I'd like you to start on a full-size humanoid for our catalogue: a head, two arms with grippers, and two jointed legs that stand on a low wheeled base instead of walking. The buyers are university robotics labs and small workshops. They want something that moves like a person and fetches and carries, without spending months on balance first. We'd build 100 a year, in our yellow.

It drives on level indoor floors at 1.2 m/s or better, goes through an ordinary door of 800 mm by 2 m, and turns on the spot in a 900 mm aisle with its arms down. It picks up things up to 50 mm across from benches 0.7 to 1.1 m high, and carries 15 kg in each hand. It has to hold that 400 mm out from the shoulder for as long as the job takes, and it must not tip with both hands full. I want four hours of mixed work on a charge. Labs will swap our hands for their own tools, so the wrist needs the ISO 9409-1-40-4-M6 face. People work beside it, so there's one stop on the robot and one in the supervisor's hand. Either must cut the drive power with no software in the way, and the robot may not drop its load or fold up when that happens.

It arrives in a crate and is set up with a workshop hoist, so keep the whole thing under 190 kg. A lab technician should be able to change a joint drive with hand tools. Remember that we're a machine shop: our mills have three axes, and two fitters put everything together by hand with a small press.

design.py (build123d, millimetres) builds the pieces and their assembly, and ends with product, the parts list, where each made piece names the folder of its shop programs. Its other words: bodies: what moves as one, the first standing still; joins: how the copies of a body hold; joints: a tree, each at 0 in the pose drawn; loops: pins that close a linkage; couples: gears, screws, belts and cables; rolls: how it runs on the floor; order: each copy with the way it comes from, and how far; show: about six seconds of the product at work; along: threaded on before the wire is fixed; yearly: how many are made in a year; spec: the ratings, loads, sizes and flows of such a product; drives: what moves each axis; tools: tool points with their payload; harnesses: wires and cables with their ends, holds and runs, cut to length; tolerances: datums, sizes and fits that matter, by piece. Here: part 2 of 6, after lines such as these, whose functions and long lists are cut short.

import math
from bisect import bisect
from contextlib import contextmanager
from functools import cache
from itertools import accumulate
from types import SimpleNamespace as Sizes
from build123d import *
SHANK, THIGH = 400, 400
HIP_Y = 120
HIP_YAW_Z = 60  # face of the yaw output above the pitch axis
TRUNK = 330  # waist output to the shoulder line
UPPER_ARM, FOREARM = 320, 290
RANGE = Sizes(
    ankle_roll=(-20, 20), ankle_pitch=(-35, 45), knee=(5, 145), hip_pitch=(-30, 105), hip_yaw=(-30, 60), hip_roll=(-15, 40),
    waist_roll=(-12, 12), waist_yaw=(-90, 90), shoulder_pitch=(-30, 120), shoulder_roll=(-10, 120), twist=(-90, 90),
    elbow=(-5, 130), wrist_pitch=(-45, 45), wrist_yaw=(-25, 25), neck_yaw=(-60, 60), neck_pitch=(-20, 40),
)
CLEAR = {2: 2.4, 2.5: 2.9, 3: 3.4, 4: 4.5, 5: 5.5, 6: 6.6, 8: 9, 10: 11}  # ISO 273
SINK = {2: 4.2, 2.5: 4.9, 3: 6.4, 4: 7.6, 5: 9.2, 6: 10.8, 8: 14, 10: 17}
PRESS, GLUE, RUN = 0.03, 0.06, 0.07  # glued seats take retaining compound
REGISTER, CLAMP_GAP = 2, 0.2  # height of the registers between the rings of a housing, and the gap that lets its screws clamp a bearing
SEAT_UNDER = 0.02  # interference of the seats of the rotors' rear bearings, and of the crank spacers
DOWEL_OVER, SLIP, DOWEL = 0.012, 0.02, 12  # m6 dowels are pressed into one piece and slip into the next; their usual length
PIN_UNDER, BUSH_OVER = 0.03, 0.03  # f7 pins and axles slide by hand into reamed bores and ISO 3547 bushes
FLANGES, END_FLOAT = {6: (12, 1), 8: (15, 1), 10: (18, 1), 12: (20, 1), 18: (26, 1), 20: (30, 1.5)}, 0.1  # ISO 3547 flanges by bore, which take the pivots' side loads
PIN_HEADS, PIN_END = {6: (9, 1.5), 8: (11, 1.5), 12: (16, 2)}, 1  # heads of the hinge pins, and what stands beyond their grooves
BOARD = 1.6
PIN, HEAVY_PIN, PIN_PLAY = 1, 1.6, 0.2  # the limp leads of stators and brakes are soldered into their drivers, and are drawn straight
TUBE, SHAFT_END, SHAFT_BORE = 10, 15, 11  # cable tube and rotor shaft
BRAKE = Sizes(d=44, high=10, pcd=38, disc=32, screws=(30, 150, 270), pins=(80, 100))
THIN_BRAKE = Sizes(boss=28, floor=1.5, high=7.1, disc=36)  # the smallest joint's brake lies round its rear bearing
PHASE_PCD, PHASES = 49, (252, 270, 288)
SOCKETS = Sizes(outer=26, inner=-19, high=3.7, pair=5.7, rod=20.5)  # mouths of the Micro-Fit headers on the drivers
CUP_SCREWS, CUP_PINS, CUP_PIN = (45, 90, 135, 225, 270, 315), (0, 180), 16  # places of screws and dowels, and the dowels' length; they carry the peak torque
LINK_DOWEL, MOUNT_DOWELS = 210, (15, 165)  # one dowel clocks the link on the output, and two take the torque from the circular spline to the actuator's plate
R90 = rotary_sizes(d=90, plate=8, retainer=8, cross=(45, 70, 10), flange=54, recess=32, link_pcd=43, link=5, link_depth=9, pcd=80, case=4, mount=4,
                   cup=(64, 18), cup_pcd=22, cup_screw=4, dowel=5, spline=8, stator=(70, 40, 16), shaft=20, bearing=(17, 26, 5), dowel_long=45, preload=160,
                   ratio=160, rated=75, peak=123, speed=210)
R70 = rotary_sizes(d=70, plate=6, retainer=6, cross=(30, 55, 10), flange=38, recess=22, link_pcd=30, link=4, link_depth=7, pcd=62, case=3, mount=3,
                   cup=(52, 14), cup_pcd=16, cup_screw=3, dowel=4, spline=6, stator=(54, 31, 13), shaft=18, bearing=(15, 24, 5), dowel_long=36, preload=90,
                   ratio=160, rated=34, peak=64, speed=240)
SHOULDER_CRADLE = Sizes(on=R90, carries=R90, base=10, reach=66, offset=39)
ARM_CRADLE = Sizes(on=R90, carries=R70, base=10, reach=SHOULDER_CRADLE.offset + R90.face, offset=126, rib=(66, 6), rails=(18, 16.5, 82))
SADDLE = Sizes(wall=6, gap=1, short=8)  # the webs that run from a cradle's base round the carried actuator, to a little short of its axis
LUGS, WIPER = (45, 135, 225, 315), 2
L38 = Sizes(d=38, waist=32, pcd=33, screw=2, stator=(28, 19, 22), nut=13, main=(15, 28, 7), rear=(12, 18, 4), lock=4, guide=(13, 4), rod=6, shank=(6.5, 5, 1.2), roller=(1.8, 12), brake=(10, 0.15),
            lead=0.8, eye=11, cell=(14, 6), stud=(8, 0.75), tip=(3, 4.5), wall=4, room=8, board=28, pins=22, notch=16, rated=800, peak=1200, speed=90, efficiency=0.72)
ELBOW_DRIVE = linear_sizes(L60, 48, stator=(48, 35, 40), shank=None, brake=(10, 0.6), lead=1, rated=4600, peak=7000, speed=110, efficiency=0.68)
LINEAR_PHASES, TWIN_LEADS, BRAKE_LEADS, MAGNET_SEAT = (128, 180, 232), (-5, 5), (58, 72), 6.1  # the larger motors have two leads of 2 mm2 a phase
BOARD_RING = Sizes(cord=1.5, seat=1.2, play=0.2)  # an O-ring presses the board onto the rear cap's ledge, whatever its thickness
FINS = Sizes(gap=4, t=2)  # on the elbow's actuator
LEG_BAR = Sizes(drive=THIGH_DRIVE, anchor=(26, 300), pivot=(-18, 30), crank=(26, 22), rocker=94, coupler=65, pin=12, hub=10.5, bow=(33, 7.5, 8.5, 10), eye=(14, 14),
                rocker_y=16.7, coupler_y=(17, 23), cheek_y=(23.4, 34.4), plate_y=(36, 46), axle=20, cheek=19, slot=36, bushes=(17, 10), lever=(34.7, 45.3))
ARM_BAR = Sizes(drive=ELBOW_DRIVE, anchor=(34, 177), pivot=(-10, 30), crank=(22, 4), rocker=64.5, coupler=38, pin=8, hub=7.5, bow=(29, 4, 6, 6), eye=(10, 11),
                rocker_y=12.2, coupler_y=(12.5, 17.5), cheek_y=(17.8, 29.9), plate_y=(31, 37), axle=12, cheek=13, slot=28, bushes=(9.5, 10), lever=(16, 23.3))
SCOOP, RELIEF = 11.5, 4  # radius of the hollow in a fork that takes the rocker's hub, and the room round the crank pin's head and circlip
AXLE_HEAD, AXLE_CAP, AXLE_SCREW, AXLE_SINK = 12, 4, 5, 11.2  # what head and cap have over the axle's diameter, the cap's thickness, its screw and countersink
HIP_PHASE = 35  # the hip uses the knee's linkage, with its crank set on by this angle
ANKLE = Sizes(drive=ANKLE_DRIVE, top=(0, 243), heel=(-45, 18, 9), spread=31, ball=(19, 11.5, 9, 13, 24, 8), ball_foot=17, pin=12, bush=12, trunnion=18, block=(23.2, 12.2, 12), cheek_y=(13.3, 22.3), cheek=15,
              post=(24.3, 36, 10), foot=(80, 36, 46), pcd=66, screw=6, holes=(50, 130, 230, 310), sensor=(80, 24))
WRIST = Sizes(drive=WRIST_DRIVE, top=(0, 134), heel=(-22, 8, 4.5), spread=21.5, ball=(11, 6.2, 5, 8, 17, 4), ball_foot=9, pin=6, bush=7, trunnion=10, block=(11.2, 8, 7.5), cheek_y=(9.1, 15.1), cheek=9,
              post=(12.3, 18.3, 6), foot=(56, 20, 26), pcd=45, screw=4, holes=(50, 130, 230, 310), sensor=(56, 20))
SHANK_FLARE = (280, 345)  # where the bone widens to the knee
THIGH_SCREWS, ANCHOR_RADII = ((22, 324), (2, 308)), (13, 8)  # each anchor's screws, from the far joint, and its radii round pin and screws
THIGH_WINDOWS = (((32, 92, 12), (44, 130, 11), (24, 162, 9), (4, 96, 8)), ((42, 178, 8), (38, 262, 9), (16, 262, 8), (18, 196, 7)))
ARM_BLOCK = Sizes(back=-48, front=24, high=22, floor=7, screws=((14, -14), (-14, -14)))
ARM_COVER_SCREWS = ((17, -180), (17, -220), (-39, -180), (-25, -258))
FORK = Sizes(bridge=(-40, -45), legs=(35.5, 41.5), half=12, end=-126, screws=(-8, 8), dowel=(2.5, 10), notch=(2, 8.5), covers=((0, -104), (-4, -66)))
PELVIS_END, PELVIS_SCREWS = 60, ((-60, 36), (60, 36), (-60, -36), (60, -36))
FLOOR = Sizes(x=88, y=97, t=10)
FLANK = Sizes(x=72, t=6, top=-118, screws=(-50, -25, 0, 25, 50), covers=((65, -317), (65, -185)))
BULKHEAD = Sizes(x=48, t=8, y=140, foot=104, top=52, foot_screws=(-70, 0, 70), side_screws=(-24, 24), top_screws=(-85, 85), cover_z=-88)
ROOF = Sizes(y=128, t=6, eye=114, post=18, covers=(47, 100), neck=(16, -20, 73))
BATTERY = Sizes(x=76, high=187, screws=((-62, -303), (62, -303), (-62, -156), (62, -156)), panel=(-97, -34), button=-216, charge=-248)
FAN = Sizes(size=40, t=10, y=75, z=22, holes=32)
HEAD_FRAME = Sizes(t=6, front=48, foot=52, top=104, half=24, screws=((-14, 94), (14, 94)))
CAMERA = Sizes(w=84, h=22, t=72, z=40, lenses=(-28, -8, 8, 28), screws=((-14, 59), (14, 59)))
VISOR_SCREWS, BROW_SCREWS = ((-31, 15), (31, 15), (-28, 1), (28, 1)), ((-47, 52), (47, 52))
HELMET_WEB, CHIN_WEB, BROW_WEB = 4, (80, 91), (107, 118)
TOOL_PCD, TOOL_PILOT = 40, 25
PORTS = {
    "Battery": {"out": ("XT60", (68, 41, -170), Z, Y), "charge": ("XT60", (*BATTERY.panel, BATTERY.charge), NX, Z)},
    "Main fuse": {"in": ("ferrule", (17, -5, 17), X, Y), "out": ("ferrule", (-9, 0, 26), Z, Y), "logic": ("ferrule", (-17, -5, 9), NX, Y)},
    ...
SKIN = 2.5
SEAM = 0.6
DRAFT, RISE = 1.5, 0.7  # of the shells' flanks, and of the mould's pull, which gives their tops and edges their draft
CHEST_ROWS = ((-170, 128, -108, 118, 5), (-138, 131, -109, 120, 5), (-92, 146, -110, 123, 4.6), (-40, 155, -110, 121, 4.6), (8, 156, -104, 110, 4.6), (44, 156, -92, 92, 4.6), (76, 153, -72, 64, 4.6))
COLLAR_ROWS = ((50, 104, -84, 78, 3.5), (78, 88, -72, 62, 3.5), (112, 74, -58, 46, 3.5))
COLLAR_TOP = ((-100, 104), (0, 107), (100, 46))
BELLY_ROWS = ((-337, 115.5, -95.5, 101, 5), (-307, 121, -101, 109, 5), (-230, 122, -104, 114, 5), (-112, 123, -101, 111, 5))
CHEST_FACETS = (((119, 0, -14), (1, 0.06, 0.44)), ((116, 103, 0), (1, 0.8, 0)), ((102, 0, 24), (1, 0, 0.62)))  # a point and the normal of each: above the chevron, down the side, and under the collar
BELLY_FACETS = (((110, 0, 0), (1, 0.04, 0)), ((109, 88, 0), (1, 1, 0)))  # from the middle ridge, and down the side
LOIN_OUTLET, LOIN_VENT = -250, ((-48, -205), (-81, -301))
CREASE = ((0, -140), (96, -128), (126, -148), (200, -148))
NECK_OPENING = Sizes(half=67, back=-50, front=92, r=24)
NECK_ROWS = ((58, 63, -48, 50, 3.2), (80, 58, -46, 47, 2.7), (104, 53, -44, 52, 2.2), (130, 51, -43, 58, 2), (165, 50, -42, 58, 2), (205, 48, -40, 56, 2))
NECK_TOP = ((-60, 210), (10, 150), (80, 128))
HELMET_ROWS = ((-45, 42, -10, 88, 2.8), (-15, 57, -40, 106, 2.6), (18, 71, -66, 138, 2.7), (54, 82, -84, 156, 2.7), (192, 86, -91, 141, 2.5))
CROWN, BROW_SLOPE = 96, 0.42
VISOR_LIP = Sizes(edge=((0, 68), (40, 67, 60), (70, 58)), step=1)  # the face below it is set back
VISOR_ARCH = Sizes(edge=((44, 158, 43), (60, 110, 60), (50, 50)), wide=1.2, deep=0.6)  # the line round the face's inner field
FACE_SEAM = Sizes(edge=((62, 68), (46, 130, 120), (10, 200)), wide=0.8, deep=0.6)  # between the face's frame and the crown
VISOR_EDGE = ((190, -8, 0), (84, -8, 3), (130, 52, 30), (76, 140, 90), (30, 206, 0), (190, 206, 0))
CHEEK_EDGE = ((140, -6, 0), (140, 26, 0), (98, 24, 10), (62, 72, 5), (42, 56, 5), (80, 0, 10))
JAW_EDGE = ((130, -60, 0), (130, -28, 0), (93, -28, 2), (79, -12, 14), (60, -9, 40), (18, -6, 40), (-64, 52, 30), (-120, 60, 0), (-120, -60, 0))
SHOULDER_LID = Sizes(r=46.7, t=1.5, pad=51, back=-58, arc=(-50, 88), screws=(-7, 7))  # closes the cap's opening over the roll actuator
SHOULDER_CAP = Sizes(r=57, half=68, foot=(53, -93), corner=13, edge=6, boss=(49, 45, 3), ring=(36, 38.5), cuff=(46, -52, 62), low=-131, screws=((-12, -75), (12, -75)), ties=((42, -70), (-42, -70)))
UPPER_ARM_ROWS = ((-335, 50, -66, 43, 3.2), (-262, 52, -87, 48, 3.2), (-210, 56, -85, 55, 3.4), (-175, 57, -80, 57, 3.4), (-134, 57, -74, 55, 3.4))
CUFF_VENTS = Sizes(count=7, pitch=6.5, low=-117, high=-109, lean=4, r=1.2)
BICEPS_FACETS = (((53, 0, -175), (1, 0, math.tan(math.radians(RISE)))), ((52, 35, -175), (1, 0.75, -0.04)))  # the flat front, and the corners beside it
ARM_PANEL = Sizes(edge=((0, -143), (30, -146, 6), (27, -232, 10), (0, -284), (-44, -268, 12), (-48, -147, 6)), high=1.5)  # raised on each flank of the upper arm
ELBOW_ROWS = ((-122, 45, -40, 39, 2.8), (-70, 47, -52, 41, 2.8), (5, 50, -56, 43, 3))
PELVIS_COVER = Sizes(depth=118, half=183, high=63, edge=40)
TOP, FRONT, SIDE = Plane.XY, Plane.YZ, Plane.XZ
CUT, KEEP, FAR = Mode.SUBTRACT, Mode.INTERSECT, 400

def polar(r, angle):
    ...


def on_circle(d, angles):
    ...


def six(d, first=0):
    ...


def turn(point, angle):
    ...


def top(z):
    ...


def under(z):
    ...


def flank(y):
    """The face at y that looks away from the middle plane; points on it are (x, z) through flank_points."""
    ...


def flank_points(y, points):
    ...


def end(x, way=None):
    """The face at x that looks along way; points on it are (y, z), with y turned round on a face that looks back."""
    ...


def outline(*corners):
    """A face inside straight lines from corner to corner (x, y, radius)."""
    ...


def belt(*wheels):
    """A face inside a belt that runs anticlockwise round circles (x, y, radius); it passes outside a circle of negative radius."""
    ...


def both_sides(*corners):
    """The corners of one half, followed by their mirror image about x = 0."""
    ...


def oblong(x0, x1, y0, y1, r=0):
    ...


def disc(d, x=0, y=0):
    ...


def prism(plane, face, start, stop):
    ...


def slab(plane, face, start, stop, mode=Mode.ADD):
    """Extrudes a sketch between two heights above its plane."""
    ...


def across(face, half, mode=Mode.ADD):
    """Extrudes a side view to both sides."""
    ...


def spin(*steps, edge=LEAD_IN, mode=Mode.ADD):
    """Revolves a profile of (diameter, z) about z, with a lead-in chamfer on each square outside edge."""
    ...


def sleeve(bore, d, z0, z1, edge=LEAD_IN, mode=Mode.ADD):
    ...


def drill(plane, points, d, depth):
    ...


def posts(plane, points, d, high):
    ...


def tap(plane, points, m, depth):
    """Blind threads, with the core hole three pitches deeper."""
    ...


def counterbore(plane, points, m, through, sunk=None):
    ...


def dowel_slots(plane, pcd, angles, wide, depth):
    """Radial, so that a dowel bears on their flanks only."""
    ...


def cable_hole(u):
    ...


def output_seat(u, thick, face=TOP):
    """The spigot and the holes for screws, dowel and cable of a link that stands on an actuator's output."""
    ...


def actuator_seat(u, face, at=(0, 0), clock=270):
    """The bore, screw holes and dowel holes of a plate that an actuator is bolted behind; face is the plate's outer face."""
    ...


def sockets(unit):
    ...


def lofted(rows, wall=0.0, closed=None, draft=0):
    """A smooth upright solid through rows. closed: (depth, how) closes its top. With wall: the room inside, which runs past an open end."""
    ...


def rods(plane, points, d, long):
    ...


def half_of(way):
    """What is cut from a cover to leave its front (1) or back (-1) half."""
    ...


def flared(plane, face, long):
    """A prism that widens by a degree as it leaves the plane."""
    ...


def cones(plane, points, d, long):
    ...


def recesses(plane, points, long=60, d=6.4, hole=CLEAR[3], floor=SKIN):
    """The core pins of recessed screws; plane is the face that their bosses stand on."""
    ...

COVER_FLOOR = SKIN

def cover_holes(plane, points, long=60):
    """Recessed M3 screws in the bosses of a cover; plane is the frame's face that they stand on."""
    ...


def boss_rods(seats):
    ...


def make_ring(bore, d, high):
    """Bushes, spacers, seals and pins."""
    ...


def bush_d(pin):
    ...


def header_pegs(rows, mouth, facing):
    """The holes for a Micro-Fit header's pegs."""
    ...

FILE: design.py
def make_rotor_shaft(u):
    nose, front = u.bearing[0], u.z_spring - u.bearing[2]
    with BuildPart() as shaft:
        spin((SHAFT_BORE, u.z_spline), (nose - GLUE, u.z_spline), (nose - GLUE, u.z_housing), (nose, u.z_housing - 1), (nose, front), (u.shaft - GLUE, front), (u.shaft - GLUE, u.z_bell),
             (SHAFT_END, u.z_bell), (SHAFT_END, u.z_web + 0.9), (SHAFT_END - GLUE, u.z_web), (SHAFT_END - GLUE, u.z_encoder - 1), (SHAFT_BORE, u.z_encoder - 1), edge=0.3)
    return shaft.part


def make_circular_spline(u):
    """The gear's maker grinds its flange to this drawing, with a spigot for the gear case and a recess for the motor housing.
    The spigot alone centres it: the dowels lie in radial slots, whose flanks take the torque."""
    teeth, pilot, floor = u.cup[0] + 0.4, u.cross[1] - SLIP, u.z_housing + CLAMP_GAP
    with BuildPart() as spline:
        spin((teeth, floor), (u.cross[1], floor), (u.cross[1], u.z_front), (u.d, u.z_front), (u.d, u.z_spline), (pilot, u.z_spline), (pilot, u.z_spline + REGISTER), (teeth, u.z_spline + REGISTER), edge=0.3)
        drill(top(u.z_spline), six(u.pcd), CLEAR[u.case], u.z_spline - u.z_front)
        dowel_slots(top(u.z_spline), u.pcd, MOUNT_DOWELS, u.dowel + RUN, u.z_spline - u.z_front)
    return spline.part


def cup_boss(u):
    return u.cup_screw + 3


def make_flexspline(u):
    """One dowel locates the boss in a round hole, and the other clocks it in a slot."""
    d, boss = u.cup[0], u.cup_pcd + 2 * u.cup_screw + 1
    with BuildPart() as cup:
        spin((SHAFT_BORE, u.z_cup), (boss, u.z_cup), (boss, u.z_cup - 1), (d, u.z_cup - 1), (d, u.z_housing + 0.5), (d - 1.6, u.z_housing + 0.5), (d - 1.6, u.z_cup - 1.8), (boss, u.z_cup - 1.8),
             (boss, u.z_cup - cup_boss(u)), (SHAFT_BORE, u.z_cup - cup_boss(u)), edge=0)
        drill(top(u.z_cup), on_circle(u.cup_pcd, CUP_SCREWS), u.cup_screw, cup_boss(u))
        drill(top(u.z_cup), on_circle(u.cup_pcd, CUP_PINS[:1]), u.cup_screw + SLIP, cup_boss(u))
        dowel_slots(top(u.z_cup), u.cup_pcd, CUP_PINS[1:], u.cup_screw + SLIP, cup_boss(u))
    return cup.part


def make_wave_generator(u):
    with BuildPart() as cam:
        sleeve(u.bearing[0], u.cup[0] - 1.8, u.z_housing + 0.8, u.z_spline)
        sleeve(u.cup[0] - 12, u.cup[0] - 6, u.z_spline - 1, u.z_spline, edge=0, mode=CUT)
    return cam.part


def make_rotary_stator(u):
    d, bore, long = u.stator
    with BuildPart() as stator:
        sleeve(bore, d, u.z_stator - long, u.z_stator)
        posts(under(u.z_stator - long), on_circle(PHASE_PCD, [-a for a in PHASES]), PIN, u.z_stator - long - u.z_board + BOARD + 0.8)
    return stator.part


def make_rotary_rotor(u):
    with BuildPart() as rotor:
        sleeve(u.shaft, u.stator[1] - 1, u.z_stator - u.stator[2] + 1, u.z_stator - 1)
    return rotor.part


def make_brake_body():
    """Spring-applied: coil, armature and end plate, with the disc between the last two."""
    with BuildPart() as brake:
        spin((19, 0), (BRAKE.d, 0), (BRAKE.d, -BRAKE.high), (21, -BRAKE.high), (21, -8.6), (BRAKE.disc + 1, -8.6), (BRAKE.disc + 1, -6.8), (19, -6.8))
        drill(TOP, on_circle(BRAKE.pcd, BRAKE.screws), CLEAR[2.5], BRAKE.high)
        posts(under(-BRAKE.high), on_circle(BRAKE.pcd, [-a for a in BRAKE.pins]), PIN, 5 + BOARD + 0.8)
    return brake.part


def make_brake_disc():
    with BuildPart() as hub:
        spin((SHAFT_END, -3), (18, -3), (18, -7), (BRAKE.disc, -7), (BRAKE.disc, -8.4), (18, -8.4), (18, -9.5), (SHAFT_END, -9.5), edge=0.2)
    return hub.part


def make_thin_brake_body():
    """Spring-applied, like the larger one. z = 0 is the end bell's web; the encoder ring turns inside its end plate."""
    b, u = THIN_BRAKE, R70
    floor, bore = u.z_bell - b.floor - u.z_web, b.boss + 1
    with BuildPart() as brake:
        spin((bore, floor), (BRAKE.d, floor), (BRAKE.d, floor - b.high), (bore, floor - b.high), (bore, -1.4), (b.disc + 1, -1.4), (b.disc + 1, 0), (bore, 0))
        posts(under(floor - b.high), on_circle(BRAKE.pcd, [-a for a in BRAKE.pins]), PIN, u.z_web + floor - b.high - u.z_board + BOARD + 0.8)
    return brake.part


def make_thin_brake_disc():
    """Its hub stops on the rear bearing's inner ring."""
    with BuildPart() as hub:
        spin((SHAFT_END, 1), (17.8, 1), (17.8, -0.2), (THIN_BRAKE.disc, -0.2), (THIN_BRAKE.disc, -1.2), (SHAFT_END, -1.2), edge=0.2)
    return hub.part


def make_motor_encoder_ring():
    with BuildPart() as ring:
        spin((SHAFT_END, 0), (28, 0), (28, -1.8), (20, -1.8), (20, -1), (SHAFT_END, -1), edge=0.2)
    return ring.part


def make_output_encoder_ring():
    with BuildPart() as ring:
        sleeve(TUBE, 18.5, -2.5, -1.3, edge=0.2)
    return ring.part


# ================================================================ Linear actuator
def lug_thread(a):
    return 2 * a.screw + 1


def shell_waist(a):
    return a.z_shell + lug_thread(a) + 6, a.z_front + REGISTER - lug_thread(a) - 6


def shell_grooves(a):
    """One waist, or on the elbow's actuator the gaps between its fins."""
    rear, front = shell_waist(a)
    if a is not ELBOW_DRIVE:
        return [(rear, front)]
    pitch = FINS.gap + FINS.t
    return [(rear + k * pitch, rear + k * pitch + FINS.gap) for k in range(round((front - rear + FINS.t) / pitch))]


def make_shell(a):
    """Holds the stator, the brake and the outer ring of the thrust bearing, whose seat also centres the front cap."""
    outside = [step for z0, z1 in shell_grooves(a) for step in ((a.d, z0), (a.waist, z0), (a.waist, z1), (a.d, z1))]
    bore, seat, shoulder, face = a.stator[0] + GLUE, a.main[1], a.main[1] - 5, a.z_front + REGISTER
    with BuildPart() as shell:
        spin((bore, a.z_shell), (a.d, a.z_shell), *outside, (a.d, face), (seat, face), (seat, a.z_main), (shoulder, a.z_main),
             (shoulder, a.z_main - 4), (bore, a.z_main - 4))
        tap(under(a.z_shell), on_circle(a.pcd, LUGS), a.screw, lug_thread(a))
        tap(top(face), on_circle(a.pcd, LUGS), a.screw, lug_thread(a))
    return shell.part


def rod_section(a, play=0.0):
    if a.shank:
        wide, thick, r = a.shank
        return oblong(-(wide + play) / 2, (wide + play) / 2, -(thick + play) / 2, (thick + play) / 2, r + play / 2)
    return disc(a.rod + play)


def make_front_cap(a):
    """Its spigot clamps the thrust bearing. The wiper goes in from behind, and the guide traps it."""
    room, deep, nose, (d, long) = a.main[0] + 7, a.z_guide - a.z_front, a.z_nose - a.z_front, a.guide
    spigot, flange, face = a.main[1] - SLIP, REGISTER + CLAMP_GAP, deep + REGISTER
    with BuildPart() as cap:
        spin((room, 0), (spigot, 0), (spigot, flange), (a.d, flange), (a.d, face), (a.pcd - SINK[a.screw] - 2, face), (d + 4, nose), (d - 4.8, nose), (d - 4.8, nose - 1), (d - 2, nose - 1),
             (d - 2, deep + long), (d, deep + long), (d, deep), (room, deep), edge=0.3)
        drill(top(face), on_circle(a.pcd, LUGS), CLEAR[a.screw], face - flange)
    return cap.part


def make_rod_guide(a):
    d, long = a.guide
    with BuildPart() as guide:
        sleeve(0 if a.shank else a.rod + RUN, d - GLUE, 0, long, edge=0.3)
        if a.shank:
            slab(TOP, rod_section(a, RUN), 0, long, CUT)
    return guide.part


def make_wiper(a):
    """Drawn as it sits on the rod."""
    with BuildPart() as wiper:
        slab(TOP, disc(a.guide[0] - 2), 0, WIPER)
        slab(TOP, rod_section(a), 0, WIPER, CUT)
    return wiper.part


def make_retaining_nut(a):
    with BuildPart() as nut:
        sleeve(a.main[0], a.main[0] + 5, 0, a.lock, edge=0.3)
        slab(TOP, oblong(-a.d, a.d, -1.5, 1.5), a.lock - 1.2, a.lock, CUT)
    return nut.part


def phase_leads(a):
    """Their angles, and their diameter."""
    return (LINEAR_PHASES, PIN) if a.d == L38.d else ([angle + aside for angle in LINEAR_PHASES for aside in TWIN_LEADS], HEAVY_PIN)


def board_ring(a):
    """The O-ring's bore and cord."""
    return a.board - 2 * BOARD_RING.cord, BOARD_RING.cord


def make_rear_bracket(a):
    """Carries the rear bearing, and the O-ring that holds the board."""
    pilot, seat, rim, room = a.stator[0], a.rear[1] - SEAT_UNDER, a.board + BOARD_RING.play, board_ring(a)[0] - 0.4
    with BuildPart() as bracket:
        spin((rim, 0), (a.d, 0), (a.d, 5), (pilot, 5), (pilot, 5 + a.rear[2]), (seat, 5 + a.rear[2]), (seat, 5), (seat - 2, 5), (seat - 2, 2.5), (room, 2.5), (room, BOARD_RING.seat), (rim, BOARD_RING.seat), edge=0.3)
        drill(top(5), on_circle(a.pcd, LUGS), CLEAR[a.screw], 5)
        drill(top(9), on_circle(a.pins, [*phase_leads(a)[0], *BRAKE_LEADS]), 2.2, 9)
    return bracket.part


def make_rear_cap(a):
    """The plugs lie in its notch, and a window in its floor lets a finger reach their latches."""
    floor, high = a.wall, a.wall + a.room + BOARD
    with BuildPart() as cap:
        spin((a.stud[0], 0), (a.cell[0] + 2, 0), (a.pcd - SINK[a.screw] - 2, a.wall - 2), (a.d, a.wall - 2), (a.d, high), (a.board + BOARD_RING.play, high), (a.board + BOARD_RING.play, high - BOARD), (a.board - 2, high - BOARD),
             (a.board - 2, floor), (a.stud[0], floor))
        slab(TOP, oblong(0, a.d, -a.notch / 2, a.notch / 2), floor, high, CUT)
        slab(TOP, oblong(a.cell[0] / 2 + 1.5, a.d, -a.notch / 2, a.notch / 2, 4.2), 0, floor, CUT)
        drill(top(high), on_circle(a.pcd, LUGS), CLEAR[a.screw], high)
    return cap.part


def nut_bore(a):
    return a.rod + 2 * a.roller[0] - (1.2 if a.rod < 10 else 0)


def make_magnet_plug(a):
    with BuildPart() as plug:
        spin((0, 2.5), (nut_bore(a) - GLUE, 2.5), (nut_bore(a) - GLUE, 0), (a.rear[0] - 1, 0), (a.rear[0] - 1, -2), (0, -2), edge=0.2)
        drill(under(-2), [(0, 0)], MAGNET_SEAT, 2.5)
    return plug.part


def make_screw_nut(a):
    """The long nut of the inverted roller screw, which is also the motor's shaft."""
    seat = a.z_shell + a.rear[2] + 0.5
    with BuildPart() as nut:
        spin((nut_bore(a), a.z_shell), (a.rear[0], a.z_shell), (a.rear[0], seat), (a.nut - GLUE, seat), (a.nut - GLUE, a.z_main - 3), (a.main[0] + 4, a.z_main - 3), (a.main[0] + 4, a.z_main),
             (a.main[0], a.z_main), (a.main[0], a.z_end), (nut_bore(a), a.z_end), edge=0.2)
    return nut.part


def make_screw_rod(a):
    """The screw with its ten rollers and two cages, drawn with the actuator closed."""
    d, long = a.roller
    start, tip, bore = a.z_shell + 4, a.z_tip, nut_bore(a) - 0.1
    with BuildPart() as rod:
        slab(TOP, rod_section(a), start + long, tip)
        slab(TOP, disc(a.rod), start, start + long)
        for z in (start, start + long - 1.5):
            slab(TOP, disc(bore), z, z + 1.5)
        posts(top(start + 1), on_circle(bore - d - 0.1, range(0, 360, 36)), d, long - 2)
        drill(top(tip), [(0, 0)], a.tip[0], a.tip[1] + 2)
    return rod.part


def make_linear_stator(a):
    (d, bore, long), (angles, lead) = a.stator, phase_leads(a)
    with BuildPart() as stator:
        sleeve(bore, d, 0, long)
        posts(under(0), on_circle(a.pins, angles), lead, 11 + BOARD + 0.8)
        drill(top(long), on_circle(a.pins, BRAKE_LEADS), 2.2, long)
    return stator.part


def make_rod_brake(a):
    """Spring-applied: coil, armature and end plate, with the disc between the last two. Its leads run back through two slots of the stator."""
    d, long, bore = a.stator[0], a.brake[0], a.nut + 5
    with BuildPart() as brake:
        spin((bore, 0), (d, 0), (d, long), (bore, long), (bore, long - 1.5), (d - 4, long - 1.5), (d - 4, long - 3.4), (bore, long - 3.4))
        posts(under(0), on_circle(a.pins, [-angle for angle in BRAKE_LEADS]), PIN, a.z_brake - a.z_board + BOARD + 0.8)
    return brake.part


def make_rod_brake_disc(a):
    long, hub, d = a.brake[0], a.nut + 4, a.stator[0] - 5
    with BuildPart() as part:
        spin((a.nut, long - 9), (hub, long - 9), (hub, long - 3.2), (d, long - 3.2), (d, long - 1.7), (hub, long - 1.7), (hub, long), (a.nut, long), edge=0.2)
    return part.part


def make_linear_rotor(a):
    return make_ring(a.nut, a.stator[1] - 1, a.stator[2] - 2)


def make_linear_board(a):
    angles, lead = phase_leads(a)
    with BuildPart() as board:
        slab(TOP, disc(a.board), 0, BOARD)
        drill(top(BOARD), on_circle(a.pins, angles), lead + PIN_PLAY, BOARD)
        drill(top(BOARD), on_circle(a.pins, [-angle for angle in BRAKE_LEADS]), PIN + PIN_PLAY, BOARD)
        for s in (1, -1) if a is not L38 else ():
            header_pegs(2, (SOCKETS.rod, s * SOCKETS.pair), 0)
    return board.part


def make_micro_drive():
    """The wrist's servo drive, with its multi-turn encoder chip underneath and two sockets."""
    with BuildPart() as drive:
        add(make_linear_board(L38))
        slab(TOP, oblong(-2, 2, -2, 2), -1, 0)
        slab(TOP, oblong(-7, 1, -4, 4), BOARD, BOARD + 1.5)
        for y in (-4, 4):
            slab(TOP, oblong(3, 10, y - 3.8, y + 3.8), BOARD - 0.5, BOARD + 7.7)
        sockets("Micro drive")
    return drive.part


def make_load_cell(a):
    d, long = a.cell
    with BuildPart() as cell:
        spin((0, 0), (d - 4, 0), (d, 2), (d, long), (a.stud[0], long), (a.stud[0], long + a.wall), (0, long + a.wall))
        drill(under(0), [(0, 0)], a.tip[0], a.tip[1] + 1)
    return cell.part


def make_eye(bar):
    """A rod end with a PTFE-lined bore."""
    (r, width), a = bar.eye, bar.drive
    with BuildPart() as eye:
        across(disc(2 * r), width / 2)
        slab(TOP, disc(a.rod).intersect(oblong(-a.rod, a.rod, -width / 2, width / 2)).faces()[0], 0.8 * r, a.eye)
        sleeve(0, a.tip[0], a.eye - 1, a.eye + a.tip[1], edge=0.3)
        across(disc(bar.pin + BUSH_OVER), width, CUT)
    return eye.part


def make_ball_eye(joint):
    """Threaded up to its ring, so that it can be turned into line and locked by its jam nut."""
    (ball, _, width, r, _, _), a = joint.ball, joint.drive
    with BuildPart() as eye:
        across(disc(2 * r), width / 2)
        sleeve(0, a.tip[0], 0.8 * r, a.eye + a.tip[1], edge=0.3)
        Sphere((ball + RUN) / 2, rotation=(90, 0, 0), mode=CUT)
    return eye.part


def make_eye_ball(joint):
    """The rod end's ball, with long necks for a wide swing, which flare to feet that spread the screw's load."""
    ball, neck, _, _, long, m = joint.ball
    half = [(m + 0.1, long / 2), (joint.ball_foot, long / 2), (joint.ball_foot, long / 2 - 1), (neck, 0.35 * long)]
    with BuildPart() as part:
        Sphere(ball / 2, rotation=(90, 0, 0))
        revolve(outline(*((d / 2, y) for d, y in half), *((d / 2, -y) for d, y in reversed(half))), Axis.Y)
        across(disc(m + 0.1), long, CUT)
    return part.part


# ================================================================ Covers
def flanks(y, points):
    return [(flank(s * y), flank_points(s * y, points)) for s in (1, -1)]


def moulded(form):
    """A moulded cover: its outside, less what lies behind the parting, the room that the core leaves, and the pins of cavity and slides."""
    add(form.outside)
    for tool in (*form.behind, form.room, *form.pins, *form.slides):
        add(tool, mode=CUT)


def tabs(seats, way):
    """Blades that stand from a shell's end wall back to its screws, drafted for a pull that rises by RISE."""
    out, taper, climb = [], math.tan(math.radians(0.6)), math.tan(math.radians(2 * RISE))
    for plane, points in seats:
        for x, y, z in (plane.from_local_coords((*p, 0)) for p in points):
            ends, side = [], round(plane.z_dir.Y)
            for run in (-7, 100):
                grown, inner = run * taper, y + side * (3 - run) * taper
                face = oblong(*sorted((inner, y + side * (COVER_FLOOR + grown))), z - 6, z + 6 + run * climb) if side else oblong(y - 6 - grown, y + 6 + grown, z, z + COVER_FLOOR + (run - 1) * climb)
                ends.append(FRONT.offset(x + way * run) * face.outer_wire())
            out.append(Solid.make_loft(ends, ruled=True))
    return out


def tab_holes(seats):
    """Drilled after moulding: through each tab, and through the skin for the screw's head."""
    for plane, points in seats:
        drill(plane.offset(COVER_FLOOR + 1), points, CLEAR[3], COVER_FLOOR + 2)
        drill(plane.offset(60), points, 7, 60 - COVER_FLOOR - 1)


def vent(face, start, stop):
    """A slot through a shell's front or back, with draft."""
    return flared(end(start, math.copysign(1, stop)), face, abs(stop - start))


def faceted(body, facets, wall=0.0):
    """Shaves flat facets from both sides of a front shell."""
    for (x, y, z), (a, b, c) in facets:
        for s in (1, -1):
            body = body.split(Plane(origin=(x, s * y, z), z_dir=(a, s * b, c)).offset(-wall), Keep.BOTTOM)
    return body


def chest_seats(way):
    x, y = ROOF.covers
    return [*flanks(BULKHEAD.foot, [(way * (BULKHEAD.x + BULKHEAD.t / 2), BULKHEAD.cover_z)]), (top(BULKHEAD.top + ROOF.t), [(way * x, y), (way * x, -y)])]


def belly_seats(way):
    return flanks(FLOOR.y + FLANK.t, [(way * x, z) for x, z in FLANK.covers])


def below_crease(drop=0):
    return prism(FRONT, outline(*both_sides(*((y, z - drop) for y, z in CREASE), (200, -FAR))), -FAR, FAR)


def neck_opening(grown=0.0):
    n = NECK_OPENING
    right = ((n.back - grown, 2 - n.half - grown, n.r + grown), (0, -n.half - grown, 0), (n.front + grown, 3 - n.half - grown, n.r + grown))
    return outline(*right, *((x, -y, r) for x, y, r in reversed(right)))


def chest_body(way, wall):
    """The upper trunk with its collar."""
    above = prism(SIDE, outline(*((x, z - 1.1 * wall) for x, z in COLLAR_TOP), (100, 130), (-100, 130)), -FAR, FAR)
    return faceted(lofted(CHEST_ROWS, wall, (12, "flat"), DRAFT), CHEST_FACETS if way > 0 else (), wall).fuse(lofted(COLLAR_ROWS, wall, None, DRAFT).cut(above))


def chest_form(way):
    openings = [prism(TOP, neck_opening(), 30, 140)]
    for s in (1, -1):
        openings += [*rods(flank(s * 130), [(0, 0)], 113, 40), *rods(top(60), [(0, s * ROOF.eye)], 21, 40)]
    pins = []
    for s in (1, -1) if way < 0 else ():
        pins += [vent(belt((s * 118, -92, 2.6), (s * 126, 34, 2.6)), -70, -140)]
        pins += [vent(oblong(s * FAN.y - 20, s * FAN.y + 20, FAN.z - 18 + 8 * k, FAN.z - 15.4 + 8 * k, 1.2), -84, -140) for k in range(5)]
    return Sizes(outside=chest_body(way, 0), behind=[half_of(way), below_crease()], room=chest_body(way, SKIN).cut(*tabs(chest_seats(way), way)).fuse(*openings), pins=pins, slides=[])


def make_chest_shell():
    with BuildPart() as shell:
        moulded(chest_form(1))
        tab_holes(chest_seats(1))
    return shell.part


def make_back_shell():
    """With the fans' outlets."""
    with BuildPart() as shell:
        moulded(chest_form(-1))
        tab_holes(chest_seats(-1))
    return shell.part


def belly_form(way):
    pins, slides = [], []
    if way < 0:
        pins = [vent(belt((y, low, r), (y, high, r)), -92, -140) for y, low, high, r in ((62, -275, -175, 3), (-62, -275, -175, 3), (BATTERY.panel[1], BATTERY.charge, BATTERY.button, 11))]
        slit = ((5, BELLY_ROWS[0][0] - 3, 1), (5, LOIN_OUTLET - 24, 6), (9, LOIN_OUTLET - 16, 6), (9, LOIN_OUTLET + 23, 8))
        pins.append(vent(outline(*both_sides(*slit)), -88, -140))
        slides = [flared(flank(s * 96), belt(*[(x, -s * z, 2.8) for x, z in LOIN_VENT]), 80) for s in (1, -1)]
    body = lambda wall: faceted(lofted(BELLY_ROWS, wall, None, DRAFT), BELLY_FACETS if way > 0 else (), wall)
    return Sizes(outside=body(0).intersect(below_crease(-4)).solids()[0], behind=[half_of(way), prism(TOP, disc(2 * FAR), -TRUNK, -FAR - 50)],
                 room=body(SKIN).cut(*tabs(belly_seats(way), way)), pins=pins, slides=slides)


def make_belly_shell():
    with BuildPart() as shell:
        moulded(belly_form(1))
        tab_holes(belly_seats(1))
    return shell.part


def make_loin_shell():
    """The lower back, with the air inlets, the battery's window and the outlet for the legs' cables, which is slit to the lower edge so that it slips over them."""
    with BuildPart() as shell:
        moulded(belly_form(-1))
        tab_holes(belly_seats(-1))
    return shell.part


def neck_screws(way):
    return [(ROOF.neck[way < 0], s * ROOF.neck[2]) for s in (1, -1)]


def neck_half(way):
    z = BULKHEAD.top + ROOF.t
    add(lofted(NECK_ROWS))
    for x, y in neck_screws(way):
        slab(TOP, belt((x, y, 6), (x, y * 0.7, 6)), z, z + COVER_FLOOR)
    add([lofted(NECK_ROWS, SKIN), half_of(way)], mode=CUT)
    across(outline(*NECK_TOP, (80, 220), (-60, 220)), FAR, CUT)
    drill(top(z + COVER_FLOOR), neck_screws(way), CLEAR[3], COVER_FLOOR)


def make_nape_cover():
    with BuildPart() as cover:
        neck_half(-1)
    return cover.part


def make_throat_cover():
    """With an apron that closes the collar under the chin."""
    n, z, x = NECK_OPENING, BULKHEAD.top + ROOF.t, BULKHEAD.x + BULKHEAD.t + 0.5
    with BuildPart() as cover:
        across(outline((10, z), (x, z), (x, z - 16), (n.front, z - 16), (n.front, z - 16 + SKIN), (x + SKIN, z - 16 + SKIN), (x + SKIN, z + SKIN), (10, z + SKIN)), n.half)
        slab(TOP, neck_opening(-1), 0, FAR, KEEP)
        neck_half(1)
    return cover.part


def head_skin(wall=0.0):
    return lofted(HELMET_ROWS, wall, (CROWN, "dome", BROW_SLOPE))


def face_opening(gap=0.0):
    return prism(SIDE, outline(*((x - gap, z - gap, r) for x, z, r in VISOR_EDGE)), -FAR, FAR)


def cheek_opening(side, gap=0.0):
    face = outline(*CHEEK_EDGE)
    return prism(SIDE, Face(face.outer_wire().offset_2d(gap, kind=Kind.INTERSECTION)) if gap else face, -side * 30, -side * 120)


def skin_groove(plane, line, groove, start):
    """A shallow line in the head's skin."""
    return prism(plane, line, start, FAR).cut(head_skin(groove.deep))


def visor_seats():
    return [(end(CHIN_WEB[1]), VISOR_SCREWS), (end(BROW_WEB[1]), BROW_SCREWS)]


def make_helmet():
    """One shell, with a web that stands on the head frame and a tongue behind the chin and two lugs that take the visor's screws."""
    x, inside = HEAD_FRAME.front, head_skin(SKIN / 2)
    seam = outline(*FACE_SEAM.edge, *((p[0] - FACE_SEAM.wide, *p[1:]) for p in reversed(FACE_SEAM.edge)))
    with BuildPart() as helmet:
        add(head_skin())
        add(skin_groove(SIDE, seam, FACE_SEAM, -FAR), mode=CUT)
        add([face_opening(0.2), cheek_opening(1, 0.1), cheek_opening(-1, 0.1)], mode=CUT)
        add(head_skin(SKIN), mode=CUT)
        add(prism(FRONT, outline(*both_sides((26, HEAD_FRAME.foot, 4), (30, 86, 8), (100, 92), (100, 118))), x, x + HELMET_WEB).intersect(inside).solids())
        add(prism(FRONT, outline(*both_sides((60, -24), (60, -9), (34, -9), (37, 21, 4))), *CHIN_WEB).intersect(inside).solids())
        for y, z in BROW_SCREWS:
            add(prism(FRONT, belt((y, z, 4), (2 * y, z + 2, 6)), *BROW_WEB).intersect(inside).solids())
        across(outline(*JAW_EDGE), FAR, CUT)
        drill(end(x + HELMET_WEB), HEAD_FRAME.screws + CAMERA.screws, CLEAR[3], HELMET_WEB)
        for plane, points in visor_seats():
            drill(plane, points, 2.3, 11)
    return helmet.part


def make_visor():
    lip = VISOR_LIP
    below = prism(FRONT, outline(*both_sides(*lip.edge, (lip.edge[-1][0], 26))), 0, FAR)
    field = outline(*VISOR_ARCH.edge, *((-p[0], *p[1:]) for p in reversed(VISOR_ARCH.edge)))
    arch = (field - Face(field.outer_wire().offset_2d(-VISOR_ARCH.wide))) & oblong(-FAR, FAR, lip.edge[0][1] + 2, FAR)
    with BuildPart() as visor:
        add(head_skin())
        add(skin_groove(FRONT, arch.face(), VISOR_ARCH, 40), mode=CUT)
        add(face_opening(), mode=KEEP)
        add([head_skin(SKIN), below.cut(head_skin(lip.step))], mode=CUT)
        for plane, points in visor_seats():
            add([boss for rod in rods(plane, points, 10, 60) for boss in rod.intersect(head_skin(0.7 * SKIN)).solids()])
            cover_holes(plane, points)
        slab(FRONT, oblong(-40, 40, CAMERA.z - 7, CAMERA.z + 7, 6), 120, 160, CUT)
    return visor.part

def make_cheek(side):
    with BuildPart() as cheek:
        add(head_skin())
        add(cheek_opening(side), mode=KEEP)
        add([head_skin(SKIN), face_opening(0.2)], mode=CUT)
    return cheek.part


def shoulder_body(way, wall):
    """Half a drum with straight flanks and a raised disc on its face, and a cuff under it."""
    c = SHOULDER_CAP
    half, back, front = c.cuff
    drum = Solid.extrude_taper(end(-way, way) * belt((0, 0, c.r - wall), *((s * (c.foot[0] - c.corner), c.foot[1] + c.corner, c.corner - wall) for s in (-1, 1))), (way * (c.half + 1 - wall), 0, 0), 1)
    drum = drum.fillet(c.edge - wall, drum.faces().sort_by(Axis.X)[-1 if way > 0 else 0].edges())
    reach = (front if way > 0 else back) - way * wall
    cuff = outline((-way, wall - half), (reach, wall + 1 - half, 22 - wall), (reach, half - wall - 1, 22 - wall), (-way, half - wall))
    boss = Solid.make_cone(c.boss[0] - wall / 2, c.boss[1] - wall / 2, c.boss[2], end(way * (c.half - wall), way))
    return drum.fuse(boss, prism(TOP, cuff, c.low - 5 - wall, c.foot[1] + 6))


def shoulder_form(way):
    """The trunk lies toward +y, and the roll output faces +x. Two screws from the back draw the halves together."""
    c, parting = SHOULDER_CAP, end(way * SEAM / 2, way)
    ties, seat = [(way * y, z) for y, z in c.ties], end(ARM_CRADLE.reach + ARM_CRADLE.base)
    fan = outline(*((way * y, z) for y, z in ((0, 0), polar(120, -46), (160, 0), (0, 160), polar(120, 163))))
    opening = Solid.extrude_taper(end(-way, way) * (fan if way > 0 else -fan), (way * (c.half - 8), 0, 0), 1)
    bosses = cones(end(-2 * way, way), ties, 8 if way > 0 else 10.2, 80) + (cones(seat, c.screws, 10.4, 20) if way > 0 else [])
    if way > 0:
        face = c.half + c.boss[2]
        ring = revolve(Plane.XY * outline((face - 1, c.ring[0] + 0.3), (face + 1, c.ring[0] - 0.3), (face + 1, c.ring[1] + 0.3), (face - 1, c.ring[1] - 0.3)), Axis.X, mode=Mode.PRIVATE).solid()
        pins = [ring, *recesses(seat, c.screws), *recesses(parting, ties, 80, 4.6, 2.3, 11)]
    else:
        pins = recesses(parting, ties, 80)
    v, wall = CUFF_VENTS, c.cuff[2 if way > 0 else 1]
    for y in ((k - (v.count - 1) / 2) * v.pitch for k in range(v.count)):
        pins.append(vent(belt((y - v.lean / 2, v.low, v.r), (y + v.lean / 2, v.high, v.r)), wall - way * (SKIN + 1), wall + way * 4))
    below = prism(SIDE, outline((-way * 100, c.low + 2), (way * 100, c.low - 2), (way * 100, -FAR), (-way * 100, -FAR)), -FAR, FAR)
    return Sizes(outside=shoulder_body(way, 0), behind=[half_of(way), below], room=shoulder_body(way, SKIN).cut(*bosses).fuse(opening), pins=pins, slides=[])


def make_shoulder_cap():
    """The half on the roll output, with the ring round its hub."""
    with BuildPart() as cap:
        moulded(shoulder_form(1))
    return cap.part


def make_shoulder_back():
    with BuildPart() as cap:
        moulded(shoulder_form(-1))
    return cap.part


def shoulder_lid_seats():
    c = SHOULDER_CRADLE
    return [(flank(c.carries.d / 2), flank_points(1, [(c.offset + c.carries.plate / 2, c.reach + z) for z in SHOULDER_LID.screws]))]


def make_shoulder_lid():
    """Stands still on the cradle's ring, and the cap turns over it."""
    c, lid = SHOULDER_CRADLE, SHOULDER_LID
    axis, face = end(0, 1).shift_origin((0, 0, c.reach)), c.offset + c.carries.plate
    fan = lambda a, b: outline((0, 0), polar(FAR, a), polar(FAR, (a + b) / 2), polar(FAR, b))
    with BuildPart() as cover:
        slab(axis, fan(*lid.arc) & disc(2 * lid.r), lid.back, face)
        slab(axis, disc(2 * (lid.r - lid.t)), lid.back, face, CUT)
        slab(axis, fan(-20, 20) & disc(2 * lid.pad), c.offset, face)
        slab(axis, disc(c.carries.d), lid.back, face, CUT)
        slab(axis, fan(-70, -20) + (fan(-22, -12) & disc(c.carries.d + 2)), c.offset - 0.5, face, CUT)
        cover_holes(*shoulder_lid_seats()[0])
    return cover.part


def upper_arm_seats(way):
    return flanks(ARM_BAR.plate_y[1], [p for p in ARM_COVER_SCREWS if p[0] * way > 0])


def upper_arm_form(way):
    edge, z, half = (7, "flat"), -UPPER_ARM, ARM_BAR.plate_y[1] + 2
    elbow = prism(SIDE, outline((-100, z - 20), (-100, z + 16), (0, z + 2), (40, z + 104, 14), (100, z + 110), (100, z - 20)), -FAR, FAR)
    right = ((ARM_BLOCK.back - 2, 1 - half, 4), (0, -half, 0), (ARM_BLOCK.front + 2, 1 - half, 4))
    opening = prism(TOP, outline(*right, *((x, -y, r) for x, y, r in reversed(right))), -145, -120)
    body = lambda wall: faceted(lofted(UPPER_ARM_ROWS, wall, edge, DRAFT), BICEPS_FACETS if way > 0 else (), wall)
    raised = lofted(tuple((z, wide + ARM_PANEL.high, *rest) for z, wide, *rest in UPPER_ARM_ROWS), 0, edge, DRAFT)
    panels = [solid for s in (1, -1) for solid in raised.intersect(prism(SIDE, outline(*ARM_PANEL.edge), s * 30, s * 70)).solids()]
    return Sizes(outside=body(0).fuse(*panels).cut(elbow), behind=[half_of(way)],
                 room=body(SKIN).cut(*tabs(upper_arm_seats(way), way)).fuse(opening), pins=[], slides=[])


def make_biceps_cover():
    with BuildPart() as cover:
        moulded(upper_arm_form(1))
        tab_holes(upper_arm_seats(1))
    return cover.part


def make_triceps_cover():
    with BuildPart() as cover:
        moulded(upper_arm_form(-1))
        tab_holes(upper_arm_seats(-1))
    return cover.part


def elbow_seats():
    return flanks(FORK.legs[1], FORK.covers)


def make_elbow_cover():
    """A cuff that slides up over the forearm's twist actuator."""
    with BuildPart() as cover:
        add(lofted(ELBOW_ROWS))
        add(lofted(ELBOW_ROWS, 2).cut(*boss_rods(elbow_seats())), mode=CUT)
        across(outline((-FAR, 20), (-FAR, -24), (-50, -24), (-4, -8, 6), (34, -84, 14), (FAR, -84), (FAR, 20)), FAR, CUT)
        for plane, points in elbow_seats():
            cover_holes(plane, points)
    return cover.part


def pelvis_form():
    """A cup over the three roll actuators; z = 0 is the back of the pelvis plate, and x points down."""
    c = PELVIS_COVER
    seats = [(z, y) for y, z in PELVIS_SCREWS]
    rows = ((-6, c.half + 2.5, -c.high - 2.5, c.high + 2.5, 4), (40, c.half + 1.2, -c.high - 1.2, c.high + 1.2, 4), (c.depth, c.half, -c.high, c.high, 4))
    windows = [flared(end(-36), oblong(y - 24, y + 24, 66, c.depth - 10, 12), 90) for y in (-HIP_Y, 0, HIP_Y)]
    return Sizes(outside=lofted(rows, 0, (c.edge, "flat")), behind=[prism(TOP, disc(2 * FAR), 0, -FAR)], room=lofted(rows, SKIN, (c.edge, "flat")).cut(*cones(top(-2), seats, 12.4, 160)),
                 pins=recesses(TOP, seats, 160, 8.6), slides=windows)


def make_pelvis_cover():
    with BuildPart() as cover:
        moulded(pelvis_form())
    return cover.part


# ================================================================ Cradles, linkages and cross joints
def make_cradle(c):
    """An angle: its base stands on one actuator's output, and its ring takes the next actuator."""
    half, ring, face = c.on.flange / 2 + 1, c.carries.d / 2, c.offset + c.carries.plate
    with BuildPart() as cradle:
        across(outline((-half, 0), (face, 0), (face, c.reach + ring), (c.offset, c.reach + ring), (c.offset, c.base, 6.5), (-half, c.base)), max(half, ring))
        add(prism(FRONT, belt((-half, 0, 0), (half, 0, 0), (0, c.reach, ring)), c.offset - 7, face)
            .fuse(prism(TOP, belt((c.offset - 7, half, 0), (0, 0, half), (c.offset - 7, -half, 0)), 0, c.base)), mode=KEEP)
        output_seat(c.on, c.base)
        drill(top(c.base + 7), six(c.on.link_pcd), SINK[c.on.link], 7)
        actuator_seat(c.carries, end(face), (0, c.reach))
        if c is SHOULDER_CRADLE:
            tap(*shoulder_lid_seats()[0], 3, 7)
    return cradle.part


def saddle_outline(c, face, root, way):
    """A webbed cradle seen along the carried axis, which lies above (1) or below (-1) its base. It widens from the base's root to two ears."""
    half, ring = c.on.flange / 2 + 1, c.carries.d / 2
    side = [(way * half, face, 0), (way * (half + 12), root, -12), (way * ring, way * (c.reach - SADDLE.short), SADDLE.wall)]
    return belt(*side, (0, way * c.reach, ring), *((-y, *more) for y, *more in reversed(side)))


def make_webbed_cradle(c):
    """An angle with a saddle between base and ring, which takes the bending of the hips and the waist."""
    half, ring, face = c.on.flange / 2 + 1, c.carries.d / 2, c.offset + c.carries.plate
    with BuildPart() as cradle:
        across(outline((-half, 0), (face, 0), (face, c.reach + ring), (c.offset, c.reach + ring), (c.offset, c.reach - SADDLE.short, 10.5), (6, c.base, 10.5), (-half, c.base)), ring + SADDLE.wall)
        add(prism(FRONT, saddle_outline(c, 0, c.base, 1), 0, face).fuse(prism(TOP, disc(2 * half), 0, c.base)), mode=KEEP)
        slab(FRONT, disc(2 * (ring + SADDLE.gap), 0, c.reach), -half, c.offset, CUT)
        output_seat(c.on, c.base)
        drill(top(c.reach), six(c.on.link_pcd), SINK[c.on.link], c.reach - c.base)
        drill(top(c.reach), [(0, 0)], cable_hole(c.on), c.reach - c.base)
        actuator_seat(c.carries, end(face), (0, c.reach))
    return cradle.part


def rocker_half(bar):
    return bar.plate_y[0] - FLANGES[bar.pin][1] - END_FLOAT


def make_rocker(bar):
    """Swings on the link that holds the actuator, and arches over the joint's axle; the rod end sits in its fork."""
    (at, rise, half, neck), long = bar.bow, bar.rocker
    with BuildPart() as rocker:
        across(belt((0, 0, bar.hub), (at, rise - half - 24, -24), (long, 0, bar.hub), (long - 15, neck + 16, -16), (at, rise + half - 24, 24)), bar.rocker_y)
        across(disc(2 * bar.hub), rocker_half(bar))
        slab(TOP, oblong(long - bar.slot, long + 30, -bar.eye[1] / 2 - 0.3, bar.eye[1] / 2 + 0.3, 5), -FAR, FAR, CUT)
        across(disc(bush_d(bar.pin)), rocker_half(bar), CUT)
        across(disc(bar.pin, long), bar.rocker_y, CUT)
    return rocker.part


def make_coupler(bar):
    with BuildPart() as link:
        slab(TOP, belt((0, 0, bar.hub + 0.5), (bar.coupler, 0, bar.hub + 0.5)), 0, bar.coupler_y[1] - bar.coupler_y[0])
        drill(top(10), [(0, 0), (bar.coupler, 0)], bush_d(bar.pin), 10)
    return link.part


def make_crank_spacer(bar):
    """Pressed into both couplers, which it makes one link; the crank's pin slides through it."""
    (inner, outer), spigot, d = bar.coupler_y, bush_d(bar.pin) + SEAT_UNDER, bush_d(bar.pin) + 1.5
    with BuildPart() as spacer:
        spin((bar.pin, -outer), (spigot, -outer), (spigot, -inner), (d, -inner), (d, inner), (spigot, inner), (spigot, outer), (bar.pin, outer), edge=0.2)
    return spacer.part


def axle_half(bar):
    return bar.plate_y[1] + 2 * END_FLOAT


def make_axle(bar):
    """Runs through both cheeks of a fork and both side plates, between its head and a screwed cap."""
    half, d, head = axle_half(bar), bar.axle - PIN_UNDER, bar.axle + AXLE_HEAD
    with BuildPart() as axle:
        spin((0, -half), (d, -half), (d, half), (head, half), (head, half + 1.8), (head - 3, half + 3), (0, half + 3))
        drill(top(half + 3), [(0, 0)], bar.axle / 2, half + 3)
        tap(under(-half), [(0, 0)], AXLE_SCREW, 10)
    return axle.part


def make_axle_cap(bar):
    d = bar.axle + AXLE_HEAD
    with BuildPart() as cap:
        spin((0, 0), (d, 0), (d, AXLE_CAP - 1.2), (d - 3, AXLE_CAP), (0, AXLE_CAP))
        with Locations(top(AXLE_CAP)):
            CounterSinkHole(CLEAR[AXLE_SCREW] / 2, AXLE_SINK / 2, counter_sink_angle=90)
    return cap.part


def crank_half(bar):
    return bar.cheek_y[0] + bar.bushes[1]


def fork_holes(bar, centre, crank):
    """The crank pin's head and circlip lie in reliefs, clear of the side plates."""
    across(disc(bar.axle, *centre), FAR, CUT)
    across(disc(bush_d(bar.pin), *crank), FAR, CUT)
    for s in (1, -1):
        slab(SIDE, disc(2 * (bar.hub + RELIEF), *crank), s * crank_half(bar), s * FAR, CUT)


def scoop(bar, angle):
    """The middle of the hollow that the rocker's hub swings into at that joint angle."""
    return turn(bar.pivot, angle - math.degrees((SCOOP - bar.hub - 1) / math.hypot(*bar.pivot)))


def make_cross(joint):
    x, y, z = joint.block
    with BuildPart() as cross:
        across(oblong(-x, x, -z, z, z / 4), y)
        across(disc(joint.trunnion), y, CUT)
        slab(FRONT, disc(joint.pin), -x, x, CUT)
    return cross.part


def make_trunnion(joint):
    half = joint.cheek_y[1]
    with BuildPart() as trunnion:
        sleeve(0, joint.trunnion - PIN_UNDER, -half, half)
        slab(FRONT, disc(joint.pin), -joint.trunnion, joint.trunnion, CUT)
    return trunnion.part


def make_seat(joint):
    """The foot or palm: two posts for the cross, and a heel for the two rod ends, under which the pin's head lies."""
    (inner, outer, high), (d, level, sole), (x, z, r) = joint.post, joint.foot, joint.heel
    wide = joint.spread - joint.ball[4] / 2
    with BuildPart() as seat:
        slab(TOP, disc(d), -sole, -level)
        across(oblong(inner, outer, -level, high), high)
        across(belt((-outer, -level, 0), (-inner, -level, 0), (-inner, high, 0), (x, z, r), (-outer - 3.2, z - r - 3.2, -3.2)), wide)
        slab(FRONT, disc(bush_d(joint.pin)), -FAR, FAR, CUT)
        slab(FRONT, disc(PIN_HEADS[joint.pin][0] + 0.5), -FAR, -outer, CUT)
        across(disc(joint.ball[5], x, z), wide, CUT)
        counterbore(top(-level), on_circle(joint.pcd, joint.holes), joint.screw, sole - level, 2)
    return seat.part


def make_force_sensor(joint):
    """Six-axis; the wrist's tool face is ISO 9409-1-40-4-M6."""
    d, high = joint.sensor
    with BuildPart() as sensor:
        spin((0, 0), (d, 0), (d, -5), (d - 3, -5), (d - 3, -6.5), (d, -6.5), (d, -high), (TOOL_PILOT, -high), (TOOL_PILOT, 3 - high), (0, 3 - high))
        drill(TOP, on_circle(joint.pcd, joint.holes), joint.screw, 10)
        drill(under(-high), sensor_feet(joint), 6, 9)
        if joint is WRIST:
            drill(under(-high), on_circle(TOOL_PCD, [45]), 6, 7)  # for the locating pin of a lab's own tool
        for _, at, out, row in PORTS["Wrist force sensor"].values() if joint is WRIST else ():
            slab(Plane(origin=at, z_dir=out, x_dir=row), oblong(-5, 5, -5, 5, 1), -7, 0)
        sockets("Wrist force sensor" if joint is WRIST else "Ankle force sensor")
    return sensor.part


def sensor_feet(joint):
    return on_circle(TOOL_PCD if joint is WRIST else joint.pcd, (0, 90, 180, 270))


# ================================================================ Legs and pelvis
def make_shank():
    """A bowed bone between the ankle's fork and the knee's; the two ankle actuators hang behind it."""
    bar, j = LEG_BAR, ANKLE
    crank, boss = (bar.crank[0], SHANK + bar.crank[1]), j.spread - j.ball[4] / 2
    x, z = scoop(bar, RANGE.knee[1])
    with BuildPart() as shank:
        across(belt((0, 0, j.cheek), (10, 84, 32), (36, 280, 34), (*crank, bar.hub + 1), (0, SHANK, bar.cheek), (x, SHANK + z, -SCOOP), (-46, 312, -62), (*j.top, 10), (17, 219, -13), (-50, 96, -66)), bar.cheek_y[1])
        slab(FRONT, outline(*both_sides((j.cheek_y[1], -30), (j.cheek_y[1], 52, 60), (15, 90, 80), (15, 180, 150), (boss, 222, 60), (boss, SHANK_FLARE[0], 50), (bar.cheek_y[1], SHANK_FLARE[1], 50), (bar.cheek_y[1], SHANK + 60))), -FAR, FAR, KEEP)
        slab(FRONT, oblong(-bar.cheek_y[0], bar.cheek_y[0], SHANK - 42, SHANK + 80, 14), -FAR, FAR, CUT)
        slab(FRONT, oblong(-j.cheek_y[0], j.cheek_y[0], -40, 46, 9), -FAR, FAR, CUT)
        across(belt((44, 258, 9), (38, 330, 9)), FAR, CUT)
        fork_holes(bar, (0, SHANK), crank)
        across(disc(bush_d(j.trunnion)), FAR, CUT)
        across(disc(j.ball[5], *j.top), FAR, CUT)
    return shank.part


def both_ends(points):
    """Places on the thigh at the knee's end, and the like ones at the hip's."""
    return [*points, *((-p[0], THIGH - p[1], *p[2:]) for p in points)]


def make_thigh_plate():
    """The right-hand plate of either thigh, alike at both ends; z = 0 is its inner face."""
    bar, thick = LEG_BAR, LEG_BAR.plate_y[1] - LEG_BAR.plate_y[0]
    with BuildPart() as plate:
        slab(TOP, belt(*both_ends(((*bar.pivot, 15), (0, 0, 25), (26, 128, 44), (20, 290, 26)))), 0, thick)
        for corners in THIGH_WINDOWS:
            for window in (both_ends(corners)[:len(corners)], both_ends(corners)[len(corners):]):
                slab(TOP, outline(*window), 3, thick, CUT)
        drill(top(thick), both_ends([(0, 0)]), bush_d(bar.axle), thick)
        drill(top(thick), both_ends([bar.pivot, bar.anchor]), bar.pin, thick)
        counterbore(top(thick), both_ends(THIGH_SCREWS), 6, thick)
    return plate.part


def make_left_thigh_plate():
    with BuildPart() as plate:
        add(make_thigh_plate())
        mirror(about=FRONT, mode=Mode.REPLACE)
    return plate.part


def make_anchor():
    """Spaces the thigh plates, and takes an actuator's rear eye."""
    bar, half = LEG_BAR, LEG_BAR.plate_y[0]
    with BuildPart() as anchor:
        across(belt((*bar.anchor, ANCHOR_RADII[0]), *((*p, ANCHOR_RADII[1]) for p in THIGH_SCREWS)), half)
        slab(FRONT, oblong(-bar.eye[1] / 2 - 0.3, bar.eye[1] / 2 + 0.3, 0, bar.anchor[1] + bar.eye[0] + 6.5, 6.5), -FAR, FAR, CUT)
        across(disc(bar.pin, *bar.anchor), half, CUT)
        for plane, points in flanks(half, THIGH_SCREWS):
            tap(plane, points, 6, 14)
    return anchor.part


def anchor_face():
    """The middle of the anchor's flat front, and its normal."""
    a, b, (big, small) = Vector(LEG_BAR.anchor), Vector(THIGH_SCREWS[0]), ANCHOR_RADII
    normal = Vector(turn(tuple((b - a).normalized())[:2], -math.degrees(math.acos((big - small) / (b - a).length))))
    return tuple((a + b + normal * (big + small)) / 2)[:2], tuple(normal)[:2]


HIP_CRANK = turn(LEG_BAR.crank, -180 - HIP_PHASE)
HIP_FACE = under(HIP_YAW_Z)


def make_hip_yoke():
    bar, u, crown = LEG_BAR, R90, HIP_YAW_Z - 10
    half, hollow = u.flange / 2 + 1, scoop(bar, RANGE.hip_pitch[1] - 180)
    with BuildPart() as yoke:
        across(belt((0, 0, bar.cheek), (*hollow, -SCOOP), (half, crown, 0), (half, HIP_YAW_Z, 0), (-half, HIP_YAW_Z, 0), (-half - 22, 32, -22), (*HIP_CRANK, bar.hub + 1)), bar.cheek_y[1])
        slab(FRONT, oblong(-bar.cheek_y[0], bar.cheek_y[0], -40, crown), -FAR, FAR, CUT)
        fork_holes(bar, (0, 0), HIP_CRANK)
        output_seat(u, HIP_YAW_Z - crown, HIP_FACE)
    return yoke.part
